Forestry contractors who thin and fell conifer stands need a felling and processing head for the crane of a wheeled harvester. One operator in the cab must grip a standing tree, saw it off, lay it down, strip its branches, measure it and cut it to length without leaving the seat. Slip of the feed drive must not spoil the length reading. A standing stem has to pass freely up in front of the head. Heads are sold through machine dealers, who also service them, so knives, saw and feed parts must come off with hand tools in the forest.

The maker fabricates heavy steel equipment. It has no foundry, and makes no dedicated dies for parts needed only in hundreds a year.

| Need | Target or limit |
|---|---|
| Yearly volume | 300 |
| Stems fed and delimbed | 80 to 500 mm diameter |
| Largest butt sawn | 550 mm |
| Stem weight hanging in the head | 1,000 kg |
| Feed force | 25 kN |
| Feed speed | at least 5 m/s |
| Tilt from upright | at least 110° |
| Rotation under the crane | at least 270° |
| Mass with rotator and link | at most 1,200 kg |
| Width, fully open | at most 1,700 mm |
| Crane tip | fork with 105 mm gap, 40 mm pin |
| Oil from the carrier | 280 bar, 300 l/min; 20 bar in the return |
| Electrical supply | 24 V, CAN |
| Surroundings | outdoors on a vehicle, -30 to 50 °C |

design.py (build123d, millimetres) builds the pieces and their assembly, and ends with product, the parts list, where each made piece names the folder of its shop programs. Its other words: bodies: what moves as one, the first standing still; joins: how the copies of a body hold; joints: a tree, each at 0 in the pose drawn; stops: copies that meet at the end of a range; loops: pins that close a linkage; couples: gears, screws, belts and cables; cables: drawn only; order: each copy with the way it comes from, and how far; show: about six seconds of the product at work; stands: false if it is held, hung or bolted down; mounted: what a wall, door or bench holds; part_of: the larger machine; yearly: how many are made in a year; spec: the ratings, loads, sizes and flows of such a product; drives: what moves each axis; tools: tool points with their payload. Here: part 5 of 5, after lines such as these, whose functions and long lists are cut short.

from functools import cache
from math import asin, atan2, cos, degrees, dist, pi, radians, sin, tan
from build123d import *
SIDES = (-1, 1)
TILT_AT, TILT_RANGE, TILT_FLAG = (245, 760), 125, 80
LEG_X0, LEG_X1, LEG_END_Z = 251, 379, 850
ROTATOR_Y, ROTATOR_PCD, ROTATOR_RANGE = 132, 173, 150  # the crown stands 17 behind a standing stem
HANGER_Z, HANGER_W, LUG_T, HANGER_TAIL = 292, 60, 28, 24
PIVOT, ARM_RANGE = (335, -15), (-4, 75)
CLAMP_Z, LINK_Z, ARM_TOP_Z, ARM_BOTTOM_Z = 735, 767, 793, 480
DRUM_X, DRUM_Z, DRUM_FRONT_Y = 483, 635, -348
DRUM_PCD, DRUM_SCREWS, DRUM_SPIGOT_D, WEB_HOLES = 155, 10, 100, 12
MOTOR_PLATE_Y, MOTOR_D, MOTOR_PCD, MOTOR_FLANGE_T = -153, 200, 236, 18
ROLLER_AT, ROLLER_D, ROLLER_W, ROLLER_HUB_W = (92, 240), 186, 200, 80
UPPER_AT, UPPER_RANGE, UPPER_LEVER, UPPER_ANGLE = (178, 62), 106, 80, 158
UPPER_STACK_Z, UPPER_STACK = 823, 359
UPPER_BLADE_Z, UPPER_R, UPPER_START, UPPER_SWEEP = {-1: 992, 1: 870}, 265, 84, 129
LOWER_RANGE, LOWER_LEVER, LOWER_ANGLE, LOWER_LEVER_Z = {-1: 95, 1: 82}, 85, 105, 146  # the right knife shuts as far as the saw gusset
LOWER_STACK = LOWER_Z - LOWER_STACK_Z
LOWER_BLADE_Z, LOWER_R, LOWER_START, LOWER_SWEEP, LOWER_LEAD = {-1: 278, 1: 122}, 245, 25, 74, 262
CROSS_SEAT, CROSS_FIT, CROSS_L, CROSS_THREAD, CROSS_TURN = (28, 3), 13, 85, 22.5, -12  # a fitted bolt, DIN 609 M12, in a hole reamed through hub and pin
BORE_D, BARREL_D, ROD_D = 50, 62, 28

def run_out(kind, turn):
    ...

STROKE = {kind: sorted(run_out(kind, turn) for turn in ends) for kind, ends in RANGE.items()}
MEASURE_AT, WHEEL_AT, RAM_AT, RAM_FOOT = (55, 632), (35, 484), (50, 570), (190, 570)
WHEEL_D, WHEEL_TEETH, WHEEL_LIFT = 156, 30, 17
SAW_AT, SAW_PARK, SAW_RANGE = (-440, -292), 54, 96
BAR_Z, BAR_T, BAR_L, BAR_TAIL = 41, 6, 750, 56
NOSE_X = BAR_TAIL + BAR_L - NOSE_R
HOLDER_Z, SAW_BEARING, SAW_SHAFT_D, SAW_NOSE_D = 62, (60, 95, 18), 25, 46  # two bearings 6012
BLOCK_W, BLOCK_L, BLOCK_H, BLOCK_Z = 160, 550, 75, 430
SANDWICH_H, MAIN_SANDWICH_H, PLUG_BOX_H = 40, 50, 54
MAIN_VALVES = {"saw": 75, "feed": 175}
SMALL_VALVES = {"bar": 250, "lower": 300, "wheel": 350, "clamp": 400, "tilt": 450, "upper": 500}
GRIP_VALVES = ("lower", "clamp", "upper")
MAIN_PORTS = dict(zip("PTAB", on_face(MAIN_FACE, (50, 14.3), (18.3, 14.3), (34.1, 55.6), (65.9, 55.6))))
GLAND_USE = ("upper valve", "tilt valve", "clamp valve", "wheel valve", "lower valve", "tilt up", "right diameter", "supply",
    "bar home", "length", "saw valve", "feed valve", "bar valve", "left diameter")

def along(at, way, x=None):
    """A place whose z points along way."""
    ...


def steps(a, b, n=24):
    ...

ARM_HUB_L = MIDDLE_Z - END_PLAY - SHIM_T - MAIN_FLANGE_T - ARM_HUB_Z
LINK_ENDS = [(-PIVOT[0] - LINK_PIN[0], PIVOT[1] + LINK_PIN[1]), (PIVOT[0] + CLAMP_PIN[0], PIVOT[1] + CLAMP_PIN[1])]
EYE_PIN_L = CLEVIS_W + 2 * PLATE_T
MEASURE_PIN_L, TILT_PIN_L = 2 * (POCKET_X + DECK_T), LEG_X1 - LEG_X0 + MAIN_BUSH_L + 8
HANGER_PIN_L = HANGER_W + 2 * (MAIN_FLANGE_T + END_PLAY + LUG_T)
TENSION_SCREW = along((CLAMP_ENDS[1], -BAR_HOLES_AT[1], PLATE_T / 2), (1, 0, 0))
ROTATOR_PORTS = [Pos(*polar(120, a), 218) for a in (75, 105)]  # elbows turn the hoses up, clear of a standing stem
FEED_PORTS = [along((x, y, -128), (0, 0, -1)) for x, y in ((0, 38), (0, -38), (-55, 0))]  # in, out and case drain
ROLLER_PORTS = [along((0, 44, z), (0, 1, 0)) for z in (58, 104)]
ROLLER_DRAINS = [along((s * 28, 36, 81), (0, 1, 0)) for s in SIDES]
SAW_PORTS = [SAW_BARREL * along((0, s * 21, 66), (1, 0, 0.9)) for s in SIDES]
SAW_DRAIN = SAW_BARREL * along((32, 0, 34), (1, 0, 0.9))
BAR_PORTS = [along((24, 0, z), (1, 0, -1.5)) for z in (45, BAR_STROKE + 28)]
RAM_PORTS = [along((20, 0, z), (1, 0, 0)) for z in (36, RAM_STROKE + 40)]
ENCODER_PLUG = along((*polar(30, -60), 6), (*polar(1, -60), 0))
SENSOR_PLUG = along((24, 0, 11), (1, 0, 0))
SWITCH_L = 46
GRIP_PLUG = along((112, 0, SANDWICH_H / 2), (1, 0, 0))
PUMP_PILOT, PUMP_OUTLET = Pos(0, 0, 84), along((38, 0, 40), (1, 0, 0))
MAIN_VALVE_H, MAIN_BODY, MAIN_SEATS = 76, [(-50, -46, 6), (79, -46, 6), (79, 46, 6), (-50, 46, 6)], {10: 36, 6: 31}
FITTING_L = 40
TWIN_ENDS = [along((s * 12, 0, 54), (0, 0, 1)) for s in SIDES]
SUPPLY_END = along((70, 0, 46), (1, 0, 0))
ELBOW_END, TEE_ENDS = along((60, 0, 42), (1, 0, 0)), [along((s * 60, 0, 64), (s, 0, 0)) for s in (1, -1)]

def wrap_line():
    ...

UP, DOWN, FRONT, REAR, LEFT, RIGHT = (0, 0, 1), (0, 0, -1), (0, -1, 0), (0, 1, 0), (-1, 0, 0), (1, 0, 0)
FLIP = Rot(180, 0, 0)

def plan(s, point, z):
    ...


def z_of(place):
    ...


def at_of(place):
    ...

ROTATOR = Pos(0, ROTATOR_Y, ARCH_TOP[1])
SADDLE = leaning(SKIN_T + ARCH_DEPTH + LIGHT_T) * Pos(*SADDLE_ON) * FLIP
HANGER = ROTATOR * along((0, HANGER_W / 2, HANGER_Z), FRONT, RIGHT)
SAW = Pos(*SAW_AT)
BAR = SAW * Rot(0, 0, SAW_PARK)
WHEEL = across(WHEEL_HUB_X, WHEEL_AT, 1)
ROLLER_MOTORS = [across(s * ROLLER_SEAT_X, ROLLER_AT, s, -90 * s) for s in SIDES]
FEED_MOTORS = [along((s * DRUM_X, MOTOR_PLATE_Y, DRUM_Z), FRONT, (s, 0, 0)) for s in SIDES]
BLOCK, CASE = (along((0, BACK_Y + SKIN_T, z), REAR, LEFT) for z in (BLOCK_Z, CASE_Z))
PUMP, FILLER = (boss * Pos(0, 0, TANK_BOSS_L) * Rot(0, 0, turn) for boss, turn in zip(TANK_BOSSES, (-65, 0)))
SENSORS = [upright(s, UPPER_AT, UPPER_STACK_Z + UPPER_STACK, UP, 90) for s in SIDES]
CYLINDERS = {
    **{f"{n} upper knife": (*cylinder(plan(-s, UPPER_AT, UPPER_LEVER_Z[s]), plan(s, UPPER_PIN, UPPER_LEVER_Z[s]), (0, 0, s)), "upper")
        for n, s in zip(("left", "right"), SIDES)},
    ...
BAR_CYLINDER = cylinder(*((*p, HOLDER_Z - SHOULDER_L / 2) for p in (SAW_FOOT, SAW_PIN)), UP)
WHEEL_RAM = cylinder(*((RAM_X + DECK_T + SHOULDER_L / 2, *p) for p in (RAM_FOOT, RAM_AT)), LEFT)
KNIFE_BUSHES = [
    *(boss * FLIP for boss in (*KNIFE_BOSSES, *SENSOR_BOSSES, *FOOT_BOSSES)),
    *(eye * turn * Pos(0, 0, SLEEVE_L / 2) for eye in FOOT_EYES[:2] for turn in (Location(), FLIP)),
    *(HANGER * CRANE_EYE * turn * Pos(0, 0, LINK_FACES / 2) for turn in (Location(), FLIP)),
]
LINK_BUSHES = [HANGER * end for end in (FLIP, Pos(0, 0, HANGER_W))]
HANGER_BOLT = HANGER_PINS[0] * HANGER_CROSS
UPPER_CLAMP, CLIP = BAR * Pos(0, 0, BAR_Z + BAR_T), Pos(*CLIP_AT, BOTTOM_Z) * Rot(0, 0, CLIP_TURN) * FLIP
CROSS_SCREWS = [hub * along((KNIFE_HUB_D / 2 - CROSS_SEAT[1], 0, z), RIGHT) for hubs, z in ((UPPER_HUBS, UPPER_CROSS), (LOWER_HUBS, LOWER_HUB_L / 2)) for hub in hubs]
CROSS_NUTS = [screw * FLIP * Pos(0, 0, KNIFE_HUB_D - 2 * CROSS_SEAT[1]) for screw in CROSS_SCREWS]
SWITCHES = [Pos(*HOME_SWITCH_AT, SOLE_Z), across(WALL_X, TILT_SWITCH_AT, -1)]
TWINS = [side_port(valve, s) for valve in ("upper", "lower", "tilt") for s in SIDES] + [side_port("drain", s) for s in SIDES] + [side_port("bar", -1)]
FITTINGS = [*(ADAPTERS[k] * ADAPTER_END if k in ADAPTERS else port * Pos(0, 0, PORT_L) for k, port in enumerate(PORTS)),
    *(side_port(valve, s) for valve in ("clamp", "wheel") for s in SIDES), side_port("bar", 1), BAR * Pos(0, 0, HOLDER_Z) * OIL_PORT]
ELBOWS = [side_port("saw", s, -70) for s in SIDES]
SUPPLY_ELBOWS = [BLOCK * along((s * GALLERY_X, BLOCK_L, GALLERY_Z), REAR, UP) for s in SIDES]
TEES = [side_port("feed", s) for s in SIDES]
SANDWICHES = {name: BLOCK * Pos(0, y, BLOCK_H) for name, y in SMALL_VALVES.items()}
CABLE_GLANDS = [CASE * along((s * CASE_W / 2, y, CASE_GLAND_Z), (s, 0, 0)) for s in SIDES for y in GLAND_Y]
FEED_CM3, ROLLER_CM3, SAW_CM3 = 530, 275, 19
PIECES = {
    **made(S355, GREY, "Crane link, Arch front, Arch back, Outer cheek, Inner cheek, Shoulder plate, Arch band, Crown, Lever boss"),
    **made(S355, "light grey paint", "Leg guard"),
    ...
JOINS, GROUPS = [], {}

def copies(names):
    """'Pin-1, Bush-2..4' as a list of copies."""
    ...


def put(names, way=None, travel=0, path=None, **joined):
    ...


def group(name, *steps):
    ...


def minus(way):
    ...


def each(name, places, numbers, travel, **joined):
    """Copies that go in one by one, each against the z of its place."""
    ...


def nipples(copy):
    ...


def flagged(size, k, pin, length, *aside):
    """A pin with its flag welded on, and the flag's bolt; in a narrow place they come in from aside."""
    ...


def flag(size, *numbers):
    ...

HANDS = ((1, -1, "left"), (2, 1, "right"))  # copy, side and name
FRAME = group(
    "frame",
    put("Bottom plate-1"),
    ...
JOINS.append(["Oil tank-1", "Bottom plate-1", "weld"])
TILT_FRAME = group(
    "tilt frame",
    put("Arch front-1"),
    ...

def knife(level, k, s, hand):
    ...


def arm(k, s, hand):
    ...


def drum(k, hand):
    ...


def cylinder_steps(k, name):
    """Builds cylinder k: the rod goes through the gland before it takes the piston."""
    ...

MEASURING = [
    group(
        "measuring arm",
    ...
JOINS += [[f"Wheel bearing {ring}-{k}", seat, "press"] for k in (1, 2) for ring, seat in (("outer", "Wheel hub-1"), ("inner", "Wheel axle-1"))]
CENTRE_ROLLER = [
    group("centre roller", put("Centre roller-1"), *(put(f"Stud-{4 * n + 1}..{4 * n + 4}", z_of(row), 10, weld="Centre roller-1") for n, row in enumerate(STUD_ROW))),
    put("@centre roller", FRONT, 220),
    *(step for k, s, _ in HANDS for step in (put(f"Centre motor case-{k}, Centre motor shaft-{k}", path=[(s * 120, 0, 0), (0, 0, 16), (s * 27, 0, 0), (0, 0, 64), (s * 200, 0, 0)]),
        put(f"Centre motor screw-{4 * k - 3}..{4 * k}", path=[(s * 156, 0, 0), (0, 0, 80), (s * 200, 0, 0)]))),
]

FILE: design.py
SAW_UNIT = [
    put("Saw carrier-1", UP, 200),
    put("Carrier screw-1..4", UP, 35),
    put("Saw motor case-1, Saw motor shaft-1", UP, 220),
    put("Saw motor screw-1..2", UP, 30),
    put("Proximity switch-1", UP, 140),
    group(
        "bar holder",
        put("Bar holder-1"),
        put("Holder hub-1", UP, 30, weld="Bar holder-1"),
        put("Saw bearing outer-2, Saw bearing inner-2", UP, 25),
        put("Saw spacer-1", DOWN, 25),
        put("Saw bearing outer-1, Saw bearing inner-1", DOWN, 25),
        put("Shoulder screw-5", DOWN, 20),
        *each("Hose fitting", FITTINGS, (20,), 15),
    ),
    put("@bar holder", DOWN, 90),
    put("Lock nut-1", DOWN, 60),
    put("Bar cylinder barrel-1, Bar cylinder rod-1", DOWN, 70),
    put("Shoulder screw-3..4", DOWN, 40),
    put("Hose clip-1", DOWN, 30),
    put("Clip screw-1..2", DOWN, 40),
    put("Drive sprocket-1", DOWN, 30),
    put("Sprocket bolt-1", DOWN, 25),
    group("bar clamp", put("Bar clamp-1"), put("Tension pin-1", DOWN, 20), put("Tension screw-1", z_of(UPPER_CLAMP * TENSION_SCREW), 45)),
    put("@bar clamp", DOWN, 50),
    put("Saw bar-1, Nose sprocket-1", DOWN, 50),
    {**put("Saw chain-1"), "in_place": "threaded"},
    put("Bar plate-1", DOWN, 30),
    put("Bar screw-1..2", DOWN, 60),
    put("Box floor-1", DOWN, 20),
    put("Box screw-1..4", DOWN, 30),
]
JOINS += [[f"Saw bearing outer-{k}", "Holder hub-1", "press"] for k in (1, 2)]

VALVES = [
    group(
        "valve block",
        put("Valve block-1"),
        put("Main plug-1..2", DOWN, 15),
        put("Way plug-1..6", RIGHT, 15),
        put("Way plug-7..12", LEFT, 15),
        *each("Hose fitting", FITTINGS, range(15, 20), 15),
        *each("Twin fitting", TWINS, range(1, 10), 15),
        *each("Main elbow", ELBOWS, (1, 2), 20),
        *each("Supply elbow", SUPPLY_ELBOWS, (1, 2), 20),
        *each("Main tee", TEES, (1, 2), 20),
        put("Reducing valve-1..2, Grip valve-1..3, Shock valve-1, Motor shock valve-1..2", REAR, 20),
        put("Solenoid valve-1..5, Tilt valve-1, Main valve-1..2", REAR, 20),
        put("Valve screw-1..24, Main valve screw-1..8, Middle valve screw-1..4", REAR, 120),
    ),
    put("@valve block", REAR, 200),
    put("Block screw-1..4", REAR, 90),
    group(
        "controller",
        put("Controller case-1"),
        put("Cable gland-1..7", RIGHT, 15),
        put("Cable gland-8..14", LEFT, 15),
        put("Board spacer-1..8", REAR, 40),
        put("Controller board-1", REAR, 40),
        put("Board screw-1..8", REAR, 15),
        put("Lid gasket-1", REAR, 10),
        put("Controller lid-1", REAR, 10),
        put("Lid screw-1..12", REAR, 15),
    ),
    put("@controller", REAR, 200),
    put("Case screw-1..4", REAR, 20),
    put("Chain oil pump-1", path=[(0, 0, 90), (0, 200, 0)]),
    put("Filler plug-1", REAR, 20),
    put("Proximity switch-2", path=[(-40, 0, 0), (0, -70, 0), (300, 0, 0)]),
]


def lower_cylinder(k, s, hand):
    way_in = [(0, -5, 0), (s * 33, -29, 0), (s * 65, 0, 0), (0, 0, 150), (s * 400, 0, 0)]
    return [put(f"@{hand} lower knife cylinder", path=way_in), *flagged("Small", k + 4, f"Eye pin-{k + 4}", 110, (s * 50, 0, 0), (0, 300, 0)),
        put(f"Hose fitting-{2 * k + 3}", path=[(0, 0, 80), (0, 400, 0)]), *each("Hose fitting", FITTINGS, (2 * k + 4,), 15)]


def cross_bolt(k):
    return [*each("Cross screw", CROSS_SCREWS, (k,), CROSS_L + 5), *each("Cross nut", CROSS_NUTS, (k,), 22)]


def lower_knife(k, s, hand):
    return [
        knife("Lower", k, s, hand),
        put(f"@{hand} lower knife", path=[(s * 106, 0, 0), (0, 0, 500)]),
        put(f"Lower knife pin-{k}", UP, LOWER_STACK),
        *nipples(f"Lower knife pin-{k}"),
        *flagged("Small", k + 2, f"Eye pin-{k + 2}", 200, (s * 300, 0, 0)),
        *cross_bolt(k + 2),
    ]


def upper_knife(k, s, hand):
    return [knife("Upper", k, s, hand), put(f"@{hand} upper knife", (s, -1, 0), 250),
        put(f"Upper knife pin-{k}", UP, UPPER_STACK)]


ORDER = [
    FRAME,
    put("@frame"),
    group("bottom knife", put("Bottom knife-1"), put("Bottom knife foot-1", REAR, 50, weld="Bottom knife-1")),
    put("@bottom knife", DOWN, 60),
    put("Bottom knife bolt-1..4", UP, 40),
    *(step for k, name in enumerate(CYLINDERS, 1) for step in cylinder_steps(k, name)),
    *(step for hand in HANDS for step in lower_cylinder(*hand)),
    *CENTRE_ROLLER,
    *SAW_UNIT,
    *(step for hand in HANDS for step in lower_knife(*hand)),
    put("Box roof-1", path=[(0, 0, 5), (-300, 0, 0)]),
    put("Box screw-5..7", UP, 30),
    *MEASURING,
    group("top knife", put("Top knife-1"), put("Knife foot-1", REAR, 50, weld="Top knife-1")),
    put("@top knife", UP, 20),
    put("Top knife bolt-1..4", path=[(0, 0, -120), (0, -100, 0)]),
    put("@clamp cylinder", LEFT, 700),
    group("timing link", put("Timing link-1"), put("Short bush-1..2", UP, 30, press="Timing link-1"), *nipples("Timing link-1")),
    put("@timing link", LEFT, 700),
    *(step for k, s, hand in HANDS for step in (arm(k, s, hand), put(f"@{hand} arm", (s, 0, 0), 200), put(f"Shim pack-{k}", (s, 1, 0), 100),
        *flagged("Large", k, f"Arm pin-{k}", ARM_HUB_L + 50))),
    *flagged("Small", 9, "Eye pin-9", EYE_PIN_L),
    *flagged("Small", 10, "Eye pin-10", EYE_PIN_L),
    *flagged("Small", 11, "Clamp pin-1", 105),
    *(put(f"@{hand} upper knife cylinder", path=[(0, 86, 0), (0, 0, 20 + 10 * s), (-s * 402, 0, 0), (-s * 100, 100, 0)]) for _, s, hand in HANDS),
    *each("Hose fitting", FITTINGS, range(1, 5), 15),
    *(step for hand in HANDS for step in upper_knife(*hand)),
    *(step for k, s, _ in HANDS for step in (*flagged("Small", k, f"Eye pin-{k}", 70, (-s * 14, 0, 0), (0, -200, 0)), *cross_bolt(k))),
    put("Diameter magnet-1..2", UP, 30),
    put("Diameter sensor-1..2", UP, 10),
    put("Sensor screw-4..7", UP, 20),
    *VALVES,
    TILT_FRAME,
    group(
        "hanger",
        put("@tilt frame"),
        put("Rotator stator-1, Rotator rotor-1", UP, 20),
        put("Rotator screw-1, Rotator screw-4", path=[(0, 0, -45), (0, 14, 0), (0, 0, -150)]),
        put("Rotator screw-2..3", DOWN, 195),
        put("Rotator screw-5..6", DOWN, 45),
    ),
    put("@hanger", UP, 500),
    put("Switch target-1..2", path=[(40, 0, 0), (0, 150, 0)]),
    *(step for k, s, hand in HANDS for step in (
        put(f"Shim pack-{k + 2}", DOWN, 110),
        *flagged("Large", k + 2, f"Tilt pin-{k}", TILT_PIN_L),
        put(f"@{hand} tilt cylinder", path=[(0, 0, 124), (0, 250, 0)]),
        *flagged("Small", k + 6, f"Eye pin-{k + 6}", EYE_PIN_L),
        *flagged("Small", k + 11, f"Lever pin-{k}", LEG_X1 - LEG_X0),
    )),
    group("crane link", put("Crane link-1"), *each("Link bush", LINK_BUSHES, (1, 2), 30, press="Crane link-1"),
        *each("Knife bush", KNIFE_BUSHES, (13, 14), 35, press="Crane link-1"), *nipples("Crane link-1")),
    put("@crane link", UP, 110),
    *flagged("Large", 5, "Hanger pin-1", HANGER_PIN_L + HANGER_TAIL),
    put("Hanger bolt-1", z_of(HANGER_BOLT), 70),
    put("Hanger nut-1", minus(z_of(HANGER_BOLT)), 20),
    put("Spiral wrap-1", REAR, 100),
    put("Wrap saddle-1", z_of(SADDLE), 100, clamp="Spiral wrap-1"),
    put("Saddle bolt-1..2", z_of(SADDLE), 15),
    group("rear cover", put("Rear cover-1"), put("Cover cap-1..2", UP, 10, weld="Rear cover-1"), put("Edge trim-1", UP, 130, clamp="Rear cover-1")),
    put("@rear cover", REAR, 200),
    put("Cover screw-1..3", LEFT, 20),
    put("Cover screw-4..6", RIGHT, 20),
    *(step for k, _, hand in HANDS for step in (drum(k, hand), put(f"@{hand} drum", FRONT, 200),
        put(f"Drum screw-{DRUM_SCREWS * (k - 1) + 1}..{DRUM_SCREWS * k}", FRONT, 40))),
]
group("head", *ORDER)


# ---- Bodies, joints and drives

BODIES = {
    "crane link": GROUPS["crane link"],
    "rotator": [*GROUPS["hanger pin 1"], *copies("Rotator stator-1, Large flag bolt-5, Hanger bolt-1, Hanger nut-1")],
    "tilt frame": [*GROUPS["tilt frame"], *copies("Rotator rotor-1, Rotator screw-1..6, Tilt pin-1..2, Lever pin-1..2, Switch target-1..2, Shim pack-3..4"),
        *copies("Spiral wrap-1, Wrap saddle-1, Saddle bolt-1..2"), *flag("Large", 3, 4), *flag("Small", 12, 13)],
    "timing link": GROUPS["timing link"],
    "centre roller": [*GROUPS["centre roller"], *copies("Centre motor shaft-1..2")],
    "measuring wheel": copies("Wheel bearing inner-1..2, Bearing spacer-1, Wheel axle-1, Length encoder magnet-1, Measuring wheel-1, Wheel screw-1..4"),
    "bar holder": [*GROUPS["bar clamp"], *copies("Bar holder-1, Holder hub-1, Saw bearing outer-1..2, Hose fitting-20, Shoulder screw-3, Shoulder screw-5"),
        *copies("Bar plate-1, Bar screw-1..2, Saw bar-1, Saw chain-1")],
    "sprocket": copies("Saw motor shaft-1, Drive sprocket-1, Sprocket bolt-1"),
    "nose sprocket": ["Nose sprocket-1"],
    "bar barrel": ["Bar cylinder barrel-1"],
    "bar rod": ["Bar cylinder rod-1"],
    "ram barrel": ["Wheel ram barrel-1"],
    "ram rod": ["Wheel ram rod-1"],
}
BODIES["measuring arm"] = [c for c in GROUPS["measuring arm"] if c not in BODIES["measuring wheel"]] + ["Shoulder screw-1"]
for k, name in enumerate(CYLINDERS, 1):
    BODIES[f"{name} barrel"] = GROUPS[f"{name} barrel"] + GROUPS[f"{name} gland"] + copies(f"Hose fitting-{2 * k - 1}..{2 * k}") * (k < 5)
    BODIES[f"{name} rod"] = [c for c in GROUPS[f"{name} rod"] if c not in GROUPS[f"{name} gland"]]
for k, s, hand in HANDS:
    BODIES[f"{hand} upper knife"] = [*GROUPS[f"{hand} upper knife"],
        *copies(f"Upper knife pin-{k}, Cross screw-{k}, Cross nut-{k}, Diameter magnet-{k}, Eye pin-{k}"), *flag("Small", k)]
    BODIES[f"{hand} lower knife"] = [*GROUPS[f"{hand} lower knife"], *copies(f"Lower knife pin-{k}, Cross screw-{k + 2}, Cross nut-{k + 2}, Eye pin-{k + 2}"),
        *flag("Small", k + 2), *nipples(f"Lower knife pin-{k}")[0]["put"]]
    BODIES[f"{hand} drum"] = [*GROUPS[f"{hand} drum"], *copies(f"Feed motor hub-{k}, Drum screw-{DRUM_SCREWS * (k - 1) + 1}..{DRUM_SCREWS * k}")]
    BODIES[f"{hand} arm"] = [c for c in GROUPS[f"{hand} arm"] if c not in BODIES[f"{hand} drum"]] + ([*copies("Eye pin-9..10"),
        *flag("Small", 9, 10)] if s < 0 else ["Clamp pin-1", *flag("Small", 11)])
MOVING = {c for body in BODIES.values() for c in body}
BODIES["frame"] = [c for c in GROUPS["head"] if c not in MOVING]

JOINTS, LOOPS, DRIVES, SWING = [], [], [], 92
SUPPLY_BAR, RETURN_BAR, LITRES, FEED_FORCE = 280, 20, 300, 25000
WORK_BAR = SUPPLY_BAR - RETURN_BAR
# At the reducing valves, which also let oil back when a thicker stem comes. The controller sets those of the knives and arms:
# the full pressure to fell and to lift, and for feeding one that goes by the stem's diameter, about 70 bar on the knives
SET_BAR = {"upper": 250, "lower": 230, "clamp": 250, "bar": 70, "wheel": 50}


def force(bar, bore, rod=0):
    return bar / 10 * pi * (bore**2 - rod**2) / 4


def torque(bar, cm3):
    return bar * cm3 / (20 * pi)


def hinge(name, on, moves, at, axis, *span, **more):
    JOINTS.append({"name": name, "type": "hinge", "on": on, "moves": moves, "at": list(at), "axis": list(axis), **({"range": list(span)} if span else {}), **more})


def ram(name, foot, head, on, pushes, stroke=None):
    """A cylinder: its barrel swings on the foot's pin, its rod slides, and the head's pin closes the loop."""
    axis = z_of(foot * Rot(90, 0, 0))
    hinge(f"{name} foot", on, f"{name} barrel", at_of(foot), axis)
    JOINTS.append({"name": f"{name} stroke", "type": "slide", "on": f"{name} barrel", "moves": f"{name} rod", "at": at_of(head),
        "axis": list(z_of(foot)), **({"range": stroke} if stroke else {})})
    LOOPS.append({"between": [f"{name} rod", pushes], "at": at_of(head), "axis": list(axis)})


def drive(joint, by, rated, peak, speed):
    DRIVES.append({"joint": joint, "by": copies(by), "rated": round(rated), "peak": round(peak), "speed": speed})


hinge("swing", "crane link", "rotator", at_of(HANGER), REAR, -SWING, SWING, holds_by="load")
hinge("rotator", "rotator", "tilt frame", at_of(ROTATOR), UP, -ROTATOR_RANGE, ROTATOR_RANGE)
hinge("tilt", "tilt frame", "frame", (0, *TILT_AT), RIGHT, 0, TILT_RANGE)
# Open, the upper knives take a stem of 690, the lower ones 760 and the rollers 600 between their spikes.
# Shut, the upper knives and the rollers grip a top of 50, and the left lower knife holds one of 65 against the frame
for k, s, hand in HANDS:
    closing = (0, 0, -s)
    hinge(f"{hand} upper knife", "frame", f"{hand} upper knife", plan(s, UPPER_AT, UPPER_BLADE_Z[s]), closing, 0, UPPER_RANGE)
    hinge(f"{hand} lower knife", "frame", f"{hand} lower knife", plan(s, PIVOT, LOWER_BLADE_Z[s]), closing, 0, LOWER_RANGE[s])
    hinge(f"{hand} arm", "frame", f"{hand} arm", plan(s, PIVOT, DRUM_Z), closing, *ARM_RANGE)
    hinge(f"{hand} roller", f"{hand} arm", f"{hand} drum", (s * DRUM_X, MOTOR_PLATE_Y, DRUM_Z), (0, -s, 0))
    drive(f"{hand} roller", f"Feed motor case-{k}, Feed motor hub-{k}", torque(SUPPLY_BAR / 2, FEED_CM3), torque(WORK_BAR, FEED_CM3), round(3000 * LITRES / FEED_CM3))
hinge("timing link", "left arm", "timing link", (*LINK_ENDS[0], LINK_Z), UP)
LOOPS.append({"between": ["timing link", "right arm"], "at": [*LINK_ENDS[1], LINK_Z], "axis": list(UP)})
hinge("centre roller", "frame", "centre roller", (0, *ROLLER_AT), RIGHT)
hinge("wheel lift", "frame", "measuring arm", (0, *MEASURE_AT), RIGHT, 0, WHEEL_LIFT)
hinge("measuring wheel", "measuring arm", "measuring wheel", (0, *WHEEL_AT), RIGHT)
hinge("saw swing", "frame", "bar holder", (*SAW_AT, HOLDER_Z), DOWN, 0, SAW_RANGE)
hinge("saw chain", "frame", "sprocket", (*SAW_AT, BAR_Z), DOWN)
hinge("nose sprocket", "bar holder", "nose sprocket", at_of(BAR * Pos(NOSE_X, 0, BAR_Z)), DOWN)
for k, (name, on, pushes, speed) in enumerate((
    ("left upper knife", "right upper knife", "left upper knife", 140),
    ("right upper knife", "left upper knife", "right upper knife", 140),
    ("left lower knife", "frame", "left lower knife", 140),
    ("right lower knife", "frame", "right lower knife", 140),
    ("left tilt", "frame", "tilt frame", 210),
    ("right tilt", "frame", "tilt frame", 210),
    ("clamp", "left arm", "right arm", 200),
), 1):
    foot, head, kind = CYLINDERS[name]
    ram(name, foot, head, on, pushes, [0, run_out(kind, LOWER_RANGE[1])] if name == "right lower knife" else STROKE[kind])
    rated, peak = (force(SET_BAR.get(kind, bar), BORE_D) for bar in (WORK_BAR, SUPPLY_BAR))  # pushing
    drive(f"{name} stroke", f"{GROUPS[f'{name} barrel'][0]}, Piston-{k}", rated, peak, speed)
ram("bar", *BAR_CYLINDER, "frame", "bar holder")
ram("ram", *WHEEL_RAM, "frame", "measuring arm")
drive("rotator", "Rotator stator-1, Rotator rotor-1", 2000, 2500, 150)
drive("centre roller", "Centre motor case-1, Centre motor shaft-1", 2 * torque(SUPPLY_BAR / 2, ROLLER_CM3),
    2 * torque(WORK_BAR, ROLLER_CM3), round(3000 * LITRES / ROLLER_CM3))
drive("wheel lift", "Wheel ram barrel-1, Wheel ram rod-1", *[force(SET_BAR["wheel"], 25) * (MEASURE_AT[1] - RAM_AT[1]) / 1000] * 2, 60)
drive("saw swing", "Bar cylinder barrel-1, Bar cylinder rod-1", *(force(SET_BAR["bar"], 32, 18) * lever for lever in (0.07, 0.107)), 95)  # at the ends, and in mid cut
drive("saw chain", "Saw motor case-1, Saw motor shaft-1", 48, torque(WORK_BAR, SAW_CM3), 54000)  # 45 kW and 40 m/s



MAIN_HOSE, MOTOR_HOSE, SMALL_HOSE, THIN_HOSE, LEAD, SUPPLY_LEAD = 36, 25, 13, 10, 6, 6.5  # compact hose: DN25 bends to R150, DN16 to R90


def tips(places, length):
    return [place * Pos(0, 0, length) for place in places]


FITTING_TIPS, GLAND_TIPS = tips(FITTINGS, FITTING_L), dict(zip(GLAND_USE, tips(CABLE_GLANDS, 22)))
TWIN_TIPS, TEE_TIPS = [[twin * end for end in TWIN_ENDS] for twin in TWINS], [[tee * end for end in TEE_ENDS] for tee in TEES]
RUNS = {}  # name: (diameter, its end on the frame, its other end, the body of that end)
for k, s, hand in HANDS:
    inlet, outlet, drain = tips([FEED_MOTORS[k - 1] * port for port in (FEED_PORTS if s > 0 else (FEED_PORTS[1], FEED_PORTS[0], FEED_PORTS[2]))], 24)
    leaving, entering = tips([ROLLER_MOTORS[k - 1] * port for port in ROLLER_PORTS[::s]], 36)  # the motors face each other, so they are fed opposite ways
    RUNS[f"{hand} feed"] = (MOTOR_HOSE, TEE_TIPS[0][s < 0], inlet, f"{hand} arm")
    RUNS[f"{hand} series"] = (MOTOR_HOSE, entering, outlet, f"{hand} arm")
    RUNS[f"{hand} return"] = (MOTOR_HOSE, TEE_TIPS[1][s > 0], leaving, "frame")
    upper, lower = tips([ROLLER_MOTORS[k - 1] * port for port in ROLLER_DRAINS[::s]], 30)
    RUNS[f"{hand} drain"] = (SMALL_HOSE, upper, drain, f"{hand} arm")
    RUNS[f"{hand} centre drain"] = (SMALL_HOSE, TWIN_TIPS[6 + (s < 0)][s < 0], lower, "frame")
    RUNS[f"{hand} diameter"] = (LEAD, GLAND_TIPS[f"{hand} diameter"], SENSORS[k - 1] * SENSOR_PLUG * Pos(0, 0, 20), "frame")
for n, port in enumerate("AB"):
    for k, (name, (_, _, kind)) in enumerate(CYLINDERS.items()):
        valve = FITTING_TIPS[14 + n] if kind == "clamp" else TWIN_TIPS[k - k % 2 + n][(k + n + 1) % 2]
        RUNS[f"{name} {port}"] = (SMALL_HOSE, valve, FITTING_TIPS[2 * k + n], f"{name} barrel")
    RUNS[f"saw {port}"] = (MOTOR_HOSE, ELBOWS[n] * ELBOW_END, SAW * SAW_PORTS[n] * Pos(0, 0, 52), "frame")
    RUNS[f"bar {port}"] = (THIN_HOSE, (TWIN_TIPS[8][0], FITTING_TIPS[18])[n], BAR_CYLINDER[0] * BAR_PORTS[1 - n] * Pos(0, 0, 22), "bar barrel")
    RUNS[f"wheel {port}"] = (THIN_HOSE, FITTING_TIPS[16 + n], WHEEL_RAM[0] * RAM_PORTS[n] * Pos(0, 0, 22), "ram barrel")
RUNS["saw drain"] = (THIN_HOSE, TWIN_TIPS[7][0], SAW * SAW_DRAIN * Pos(0, 0, 40), "frame")
RUNS["pump pilot"] = (THIN_HOSE, TWIN_TIPS[8][1], PUMP * PUMP_PILOT, "frame")
RUNS["chain oil"] = (THIN_HOSE, PUMP * PUMP_OUTLET, FITTING_TIPS[19], "bar holder")
RUNS["length"] = (LEAD, GLAND_TIPS["length"], WHEEL * FLIP * ENCODER_PLUG * Pos(0, 0, 24), "measuring arm")
RUNS["bar home"] = (LEAD, GLAND_TIPS["bar home"], SWITCHES[0] * Pos(0, 0, SWITCH_L - 15.5), "frame")
RUNS["tilt up"] = (LEAD, GLAND_TIPS["tilt up"], SWITCHES[1] * Pos(0, 0, SWITCH_L - 15.5), "frame")
for k, (name, y) in enumerate({**MAIN_VALVES, **SMALL_VALVES}.items()):
    s = 1 if k < 3 else -1
    z = BLOCK_H + (MAIN_SANDWICH_H + MAIN_VALVE_H if name in MAIN_VALVES else SANDWICH_H) + PLUG_BOX_H - 6
    inlet, outlet = (BLOCK * along((way * 45, y, z), (way, 0, 0)) for way in (s, -s))
    RUNS[f"{name} valve"] = (LEAD, GLAND_TIPS[f"{name} valve"], inlet, "frame")
    if name in GRIP_VALVES:
        RUNS[f"{name} grip"] = (LEAD, outlet, SANDWICHES[name] * GRIP_PLUG, "frame")
BUNDLE = {  # from the crane through the spiral wrap: (diameter, its end on the frame, its place in the wrap)
    "pressure": (MAIN_HOSE, SUPPLY_ELBOWS[1] * SUPPLY_END, (19, 0)),
    "return": (MAIN_HOSE, SUPPLY_ELBOWS[0] * SUPPLY_END, (-19, 0)),
    "drain": (SMALL_HOSE, TWIN_TIPS[6][1], (0, 27)),
    "supply": (SUPPLY_LEAD, GLAND_TIPS["supply"], (0, -27)),
}


def in_wrap(offset):
    """Places along the spiral wrap from the head to the crane, with z toward the head."""
    line = wrap_line()
    places = [along(line.position_at(u), line.tangent_at(u), REAR) * Pos(*offset) for u in steps(1, 0, 9)]
    return [*places, places[-1] * Pos(0, 0, -200)]


def cable(d, start, way, end, body, moving, *beyond):
    """From a port on the frame along a way to another port; the last of the way's points move with that port's body."""
    points = [["frame" if k < len(way) - moving else body, list(p)] for k, p in enumerate(way)]
    ends = [[body, at_of(place), list(minus(z_of(place)))] for place in (end, *beyond)]
    return {"d": d, "finish": "black rubber", "through": [["frame", at_of(start), list(z_of(start))], *points, *ends]}


WAYS = {
    "left feed": [(130, 487, 611), (93, 527, 664), (32, 535, 708), (-42, 522, 719), (-113, 493, 715), (-170, 441, 718), (-196, 370, 725), (-179, 296, 715),
        (-155, 227, 694), (-178, 158, 675), (-246, 128, 662), (-319, 150, 659), (-392, 174, 663), (-461, 146, 669), (-489, 76, 672)],
    "left series": [(-199, 243, 262), (-192, 277, 327), (-179, 257, 398), (-174, 208, 455), (-196, 160, 508), (-249, 139, 556), (-316, 154, 587), (-388, 171, 600),
        (-457, 143, 602), (-486, 75, 599)],
    "left return": [(-162, 226, 585), (-215, 190, 555), (-267, 202, 507), (-291, 242, 452), (-296, 273, 386), (-288, 275, 315), (-261, 240, 258)],
    "left drain": [(-229, 211, 278), (-235, 249, 314), (-238, 258, 367), (-238, 236, 416), (-234, 157, 490), (-236, 124, 532), (-253, 111, 582), (-335, 111, 647),
        (-385, 92, 649), (-419, 52, 640)],
    "left centre drain": [(-183, 346, 534), (-194, 352, 481), (-183, 349, 426), (-169, 323, 318), (-169, 296, 269), (-193, 259, 235), (-212, 211, 212)],
    "left diameter": [(-146, 325, 385), (-174, 325, 432), (-147, 321, 539), (-121, 318, 589), (-92, 317, 698), (-90, 315, 811), (-98, 302, 922), (-102, 275, 1032),
        (-107, 259, 1086), (-139, 207, 1177), (-167, 161, 1192)],
    "right feed": [(153, 221, 602), (186, 160, 628), (251, 138, 655), (322, 157, 666), (395, 174, 668), (461, 143, 669), (487, 74, 672)],
    "right series": [(250, 243, 263), (249, 276, 331), (246, 250, 401), (242, 192, 451), (243, 146, 513), (269, 135, 582), (328, 160, 623), (401, 178, 623),
        (467, 147, 607), (490, 76, 597)],
    "right return": [(-144, 487, 567), (-139, 517, 497), (-113, 497, 427), (-48, 479, 390), (27, 462, 374), (94, 425, 357), (144, 369, 335), (181, 307, 303),
        (198, 248, 255)],
    "right drain": [(229, 210, 280), (235, 239, 323), (240, 230, 376), (234, 159, 457), (228, 135, 504), (232, 128, 557), (296, 134, 640), (347, 125, 654), (393, 97, 651),
        (421, 52, 640)],
    "right centre drain": [(187, 364, 540), (226, 359, 500), (256, 342, 394), (254, 324, 341), (237, 261, 250), (230, 213, 222)],
    "right diameter": [(145, 323, 386), (172, 321, 435), (167, 319, 490), (122, 316, 593), (95, 316, 703), (91, 315, 815), (95, 310, 928), (100, 291, 1039),
        (104, 272, 1091), (136, 205, 1174), (165, 160, 1190)],
    "left upper knife A": [(170, 337, 937), (192, 318, 960), (185, 269, 1018), (152, 225, 1072), (135, 198, 1093)],
    "right upper knife A": [(184, 349, 918), (193, 304, 888), (159, 266, 864), (50, 241, 859), (-60, 235, 888), (-110, 214, 901)],
    "left lower knife A": [(184, 345, 709), (202, 346, 657), (202, 345, 601), (171, 354, 493), (137, 364, 450), (90, 374, 422), (-19, 391, 403), (-75, 388, 394),
        (-155, 328, 351), (-165, 289, 313), (-170, 265, 263)],
    "right lower knife A": [(182, 366, 710), (203, 360, 606), (191, 374, 503), (188, 353, 453), (190, 324, 407), (180, 272, 315), (176, 264, 262)],
    "left tilt A": [(183, 339, 863), (198, 323, 815), (173, 306, 772), (89, 282, 708), (3, 271, 644), (-39, 272, 611), (-120, 290, 541), (-158, 305, 506),
        (-212, 330, 417), (-239, 296, 320), (-239, 266, 276), (-260, 244, 233), (-299, 259, 204)],
    "right tilt A": [(182, 363, 861), (203, 341, 760), (198, 330, 653), (201, 330, 600), (215, 327, 548), (254, 298, 453), (289, 253, 361), (309, 235, 258),
        (314, 258, 210)],
    "clamp A": [(169, 339, 844), (177, 300, 881), (142, 262, 901), (100, 228, 892), (70, 193, 860), (32, 138, 771), (-12, 124, 740), (-67, 122, 733)],
    "saw A": [(111, 293, 377), (58, 249, 350), (-16, 233, 352), (-92, 232, 359), (-167, 225, 355), (-235, 202, 332), (-293, 169, 295), (-343, 128, 256), (-393, 81, 223),
        (-439, 26, 199), (-466, -42, 180), (-471, -117, 181)],
    "bar A": [(179, 375, 656), (188, 393, 605), (159, 410, 502), (138, 409, 451), (100, 398, 414), (-5, 381, 395), (-115, 372, 403), (-215, 341, 376), (-246, 318, 338),
        (-264, 268, 242), (-275, 229, 140), (-287, 204, 93), (-319, 134, 78), (-332, 107, 77), (-377, 8, 63), (-395, -44, 56)],
    "wheel A": [(155, 348, 771), (163, 305, 714), (143, 284, 688), (96, 232, 660), (79, 198, 661), (68, 165, 647)],
    "left upper knife B": [(-171, 363, 939), (-194, 348, 967), (-178, 312, 1033), (-119, 279, 1073), (-51, 244, 1092), (-25, 216, 1098)],
    "right upper knife B": [(-173, 331, 928), (-187, 256, 915), (-156, 228, 913), (-116, 220, 914), (-33, 233, 912), (3, 215, 907)],
    "left lower knife B": [(-183, 362, 710), (-203, 340, 606), (-215, 335, 497), (-233, 336, 445), (-281, 329, 346), (-318, 303, 246), (-330, 277, 199), (-329, 237, 161)],
    "right lower knife B": [(-183, 341, 707), (-199, 318, 661), (-189, 300, 609), (-120, 273, 526), (-36, 264, 452), (45, 274, 375), (88, 282, 341), (135, 293, 311),
        (177, 312, 280), (223, 322, 249), (300, 287, 180), (321, 243, 154)],
    "left tilt B": [(-181, 360, 863), (-200, 340, 819), (-197, 315, 772), (-195, 253, 686), (-231, 201, 603), (-265, 193, 564), (-301, 213, 533)],
    "right tilt B": [(-183, 322, 881), (-193, 269, 877), (-131, 189, 839), (-34, 161, 794), (16, 158, 771), (114, 157, 719), (205, 161, 656), (278, 180, 574),
        (305, 210, 537)],
    "clamp B": [(-171, 345, 811), (-183, 318, 764), (-154, 291, 724), (-105, 270, 703), (1, 230, 709), (43, 195, 726)],
    "saw B": [(-138, 300, 372), (-177, 253, 329), (-226, 204, 298), (-277, 154, 272), (-330, 105, 249), (-383, 55, 229), (-434, 1, 215), (-477, -60, 203),
        (-502, -130, 191)],
    "bar B": [(-169, 356, 662), (-212, 348, 565), (-238, 329, 462), (-251, 318, 411), (-270, 289, 309), (-277, 263, 204), (-290, 226, 105), (-310, 185, 80),
        (-332, 140, 78), (-358, 90, 64)],
    "wheel B": [(-166, 340, 759), (-162, 308, 716), (-71, 274, 667), (-17, 264, 659), (32, 238, 656), (59, 190, 663), (65, 136, 658)],
    "saw drain": [(-182, 349, 551), (-196, 305, 526), (-192, 266, 490), (-201, 195, 410), (-247, 131, 337), (-311, 73, 274), (-381, 12, 219), (-445, -61, 174),
        (-468, -107, 157), (-479, -158, 147)],
    "pump pilot": [(179, 338, 653), (186, 331, 597), (183, 328, 541), (160, 354, 434), (119, 368, 399), (65, 370, 384), (8, 368, 384), (-104, 365, 373), (-145, 365, 335)],
    "chain oil": [(-239, 323, 227), (-269, 289, 196), (-287, 262, 153), (-300, 235, 107), (-320, 194, 79), (-345, 146, 78), (-370, 97, 79), (-427, 3, 81), (-486, -90, 81),
        (-522, -132, 80), (-532, -182, 76)],
    "length": [(-138, 306, 298), (-143, 271, 342), (-130, 241, 388), (-114, 215, 436), (-106, 191, 487), (-104, 158, 533), (-105, 108, 558)],
    "bar home": [(-145, 314, 250), (-188, 283, 242), (-218, 240, 231), (-250, 199, 220), (-318, 116, 207), (-368, 22, 213), (-380, -83, 225), (-387, -135, 216),
        (-401, -176, 185)],
    "tilt up": [(144, 324, 362), (177, 322, 404), (193, 320, 511), (174, 319, 619), (144, 317, 724), (114, 312, 828), (98, 297, 935), (104, 286, 988), (132, 276, 1033)],
    "saw valve": [(-144, 337, 310), (-176, 371, 337), (-187, 455, 403), (-142, 529, 468), (-98, 548, 494)],
    "feed valve": [(-146, 334, 335), (-182, 360, 367), (-203, 430, 449), (-194, 467, 491), (-143, 529, 566), (-99, 548, 594)],
    "bar valve": [(-142, 333, 366), (-164, 379, 463), (-137, 425, 562), (-121, 446, 612), (-95, 461, 659)],
    "lower valve": [(140, 342, 338), (166, 371, 376), (179, 424, 469), (166, 454, 572), (133, 464, 675), (96, 465, 715)],
    "lower grip": [(-86, 469, 731), (-126, 470, 732), (-158, 446, 732), (-150, 409, 731)],
    "wheel valve": [(139, 333, 322), (156, 353, 369), (159, 378, 418), (164, 402, 467), (170, 435, 571), (168, 446, 625), (135, 461, 727), (97, 464, 766)],
    "clamp valve": [(143, 334, 289), (189, 387, 368), (190, 411, 416), (180, 451, 516), (175, 463, 568), (165, 473, 675), (133, 472, 777), (96, 467, 816)],
    "clamp grip": [(-85, 469, 829), (-126, 470, 826), (-156, 446, 825), (-149, 409, 828)],
    "tilt valve": [(145, 332, 268), (198, 376, 352), (207, 416, 455), (203, 444, 563), (193, 459, 673), (166, 465, 780), (139, 465, 829), (98, 465, 866)],
    "upper valve": [(144, 329, 244), (199, 361, 326), (207, 397, 426), (206, 426, 529), (206, 447, 634), (199, 458, 740), (168, 464, 842), (138, 465, 886), (97, 465, 919)],

    "upper grip": [(-86, 469, 930), (-126, 470, 930), (-158, 446, 930), (-150, 409, 930)],
    "pressure": [(-25, 472, 1026), (-24, 546, 1028), (-31, 620, 1037), (-59, 686, 1055), (-108, 736, 1079), (-174, 755, 1105), (-242, 740, 1128), (-297, 693, 1145),
        (-334, 631, 1164), (-353, 562, 1184), (-348, 490, 1199), (-322, 421, 1210), (-273, 368, 1225), (-206, 342, 1242)],
    "return": [(25, 473, 1027), (20, 548, 1029), (6, 622, 1035), (-22, 692, 1046), (-66, 751, 1060), (-126, 792, 1077), (-198, 809, 1094), (-271, 799, 1109),
        (-336, 764, 1123), (-386, 709, 1136), (-418, 642, 1148), (-428, 568, 1161), (-417, 495, 1175), (-385, 428, 1190), (-337, 372, 1206), (-276, 331, 1223),
        (-206, 308, 1241)],
    "drain": [(181, 356, 572), (198, 378, 618), (199, 393, 670), (193, 404, 723), (188, 416, 775), (160, 442, 876), (138, 460, 923), (82, 506, 1003), (23, 575, 1059),
        (5, 624, 1076), (-8, 675, 1088), (-78, 751, 1114), (-178, 776, 1143), (-229, 769, 1159), (-315, 713, 1188), (-365, 618, 1196), (-386, 518, 1163),
        (-353, 417, 1170), (-279, 344, 1195), (-230, 324, 1207), (-178, 319, 1220)],
    "supply": [(-145, 327, 244), (-205, 345, 331), (-212, 354, 384), (-207, 370, 492), (-205, 379, 546), (-206, 397, 654), (-200, 415, 762), (-160, 432, 862),
        (-130, 448, 905), (-60, 502, 968), (-29, 542, 988), (-5, 644, 1014), (-49, 741, 1032), (-142, 787, 1060), (-239, 774, 1105), (-312, 711, 1155), (-353, 618, 1196),
        (-360, 513, 1224), (-324, 413, 1244), (-245, 342, 1262), (-194, 325, 1273)],
}
# Oil: 280 bar and up to 300 l/min from the crane, through "pressure" and "return" to the block's galleries; "drain" takes the leakage of all five motors.
# Relief and make-up valves under the feed, saw and tilt valves brake what runs on when a valve centres; the tilt floats while the tree falls.
# The bar's feed pressure strokes the chain oil pump, which oils the bar's groove through the holder all through the cut. The crane's own valve works the rotator.
# The hoses end just above the wrap and the rotator, where they hang slack from the crane
# Electrics: one rail, 24 V and 8 A, fused with 10 A on the board, comes with the CAN pair through "supply"; the cab's stop button and door switch cut it, and all valves centre.
# The board makes 5 V, 0.1 A from it. Each "... valve" lead carries two coils of 24 V, 0.8 A; on the knives and arms it carries a third, which "... grip" leads on to the grip valve.
# Each coil lies between ground and its own short-proof driver output, with a flyback diode, so a lead that chafes on the frame starts nothing.
# The feed, tilt and grip coils return through shunts, and their current is regulated.
# Inputs: "length" (encoder, two channels), "left diameter" and "right diameter" (analogue), "bar home" (which blocks feeding) and "tilt up" (two targets: slow, then stop).
CABLES = [cable(d, start, WAYS[name], end, body, 2 if body.endswith(" arm") else 1) for name, (d, start, end, body) in RUNS.items()]
CABLES += [cable(d, start, WAYS[name], in_wrap(offset)[0], "tilt frame", 2, *in_wrap(offset)[1:]) for name, (d, start, offset) in BUNDLE.items()]
CABLES += [
    {"d": 16, "finish": "black rubber", "through": [["rotator", at_of(tip), list(z_of(tip))], ["rotator", at_of(Pos(0, 0, 80) * tip * Pos(0, 0, 80)), list(UP)],
        ["rotator", at_of(Pos(0, 0, 250) * tip * Pos(0, 0, 80)), list(UP)]]}
    for tip in tips([ROTATOR * port for port in ROTATOR_PORTS], 30)
]


def turned_to(**angles):
    """The strokes that bring the cylinders of these kinds to their joints' angles."""
    return {f"{name} stroke": run_out(kind, angles[kind]) for name, (_, _, kind) in CYLINDERS.items() if kind in angles and name != "right tilt"}


def gallery(elbow, port, bar):
    """The oil's way between a main hose and the farthest valve's port."""
    x, y = MAIN_PORTS[port]
    return {"of": "hydraulic oil", "bar": bar, "in": at_of(elbow * SUPPLY_END * Pos(0, 0, -5)),
        "out": at_of(BLOCK * Pos(x, y + MAIN_VALVES["saw"], BLOCK_H + 5)), "bore": 15}


GRIP = {**turned_to(upper=62, lower=50, clamp=42), "wheel lift": 8}
product = {
    "name": "Harvester head",
    "yearly": 300,
    "part_of": "forest harvester",
    "stands": False,
    "mounted": ["Crane link-1"],
    "pieces": PIECES,
    "bodies": BODIES,
    "joins": JOINS,
    "joints": JOINTS,
    "stops": [{"joint": "swing", "at": s * SWING, "between": ["Rotator stator-1", "Crane link-1"]} for s in SIDES]
        + [{"joint": "tilt", "at": 0, "between": [f"Tilt buffer-{k}", "Arch front-1"]} for k in (1, 2)],
    "loops": LOOPS,
    "couples": [{"follows": "nose sprocket", "drive": "saw chain", "between": ["Nose sprocket-1", "Drive sprocket-1"], "belt": "Saw chain-1"}],
    "drives": DRIVES,
    "tools": [{"on": "Face plate-1", "at": [0, -200, DRUM_Z], "payload_kg": 1000}],  # the stem's axis, where the knives and rollers hold it against the frame
    "cables": CABLES,
    "order": ORDER,
    "show": [
        {"move": {"rotator": -25}, "seconds": 0.7},
        {"move": GRIP, "seconds": 0.9},
        {"move": {"saw swing": SAW_RANGE, "saw chain": 3600}, "seconds": 1.2},
        {"move": {"saw swing": 0}, "seconds": 0.5},
        {"move": {**turned_to(tilt=90), "rotator": 35}, "seconds": 1.3},
        {"move": {"left roller": 720, "right roller": 720, "centre roller": 1390, "measuring wheel": 1870}, "seconds": 1.4, "steady": True},
        {"move": {**turned_to(tilt=0), "rotator": 0, **dict.fromkeys(GRIP, 0)}, "seconds": 1.2},
    ],
    "spec": {
        "size": [1500, None, None],
        "grams": 1050000,
        "volts": 24,
        "use": "vehicle, outdoor",
        "celsius": [-30, 50],
        "loads": [{"on": "Top knife-1", "newtons": FEED_FORCE, "way": list(DOWN)}, {"in": "Tilt barrel-1", "bar": SUPPLY_BAR}],
        "flows": [gallery(SUPPLY_ELBOWS[1], "P", SUPPLY_BAR), gallery(SUPPLY_ELBOWS[0], "T", RETURN_BAR)],
    },
}
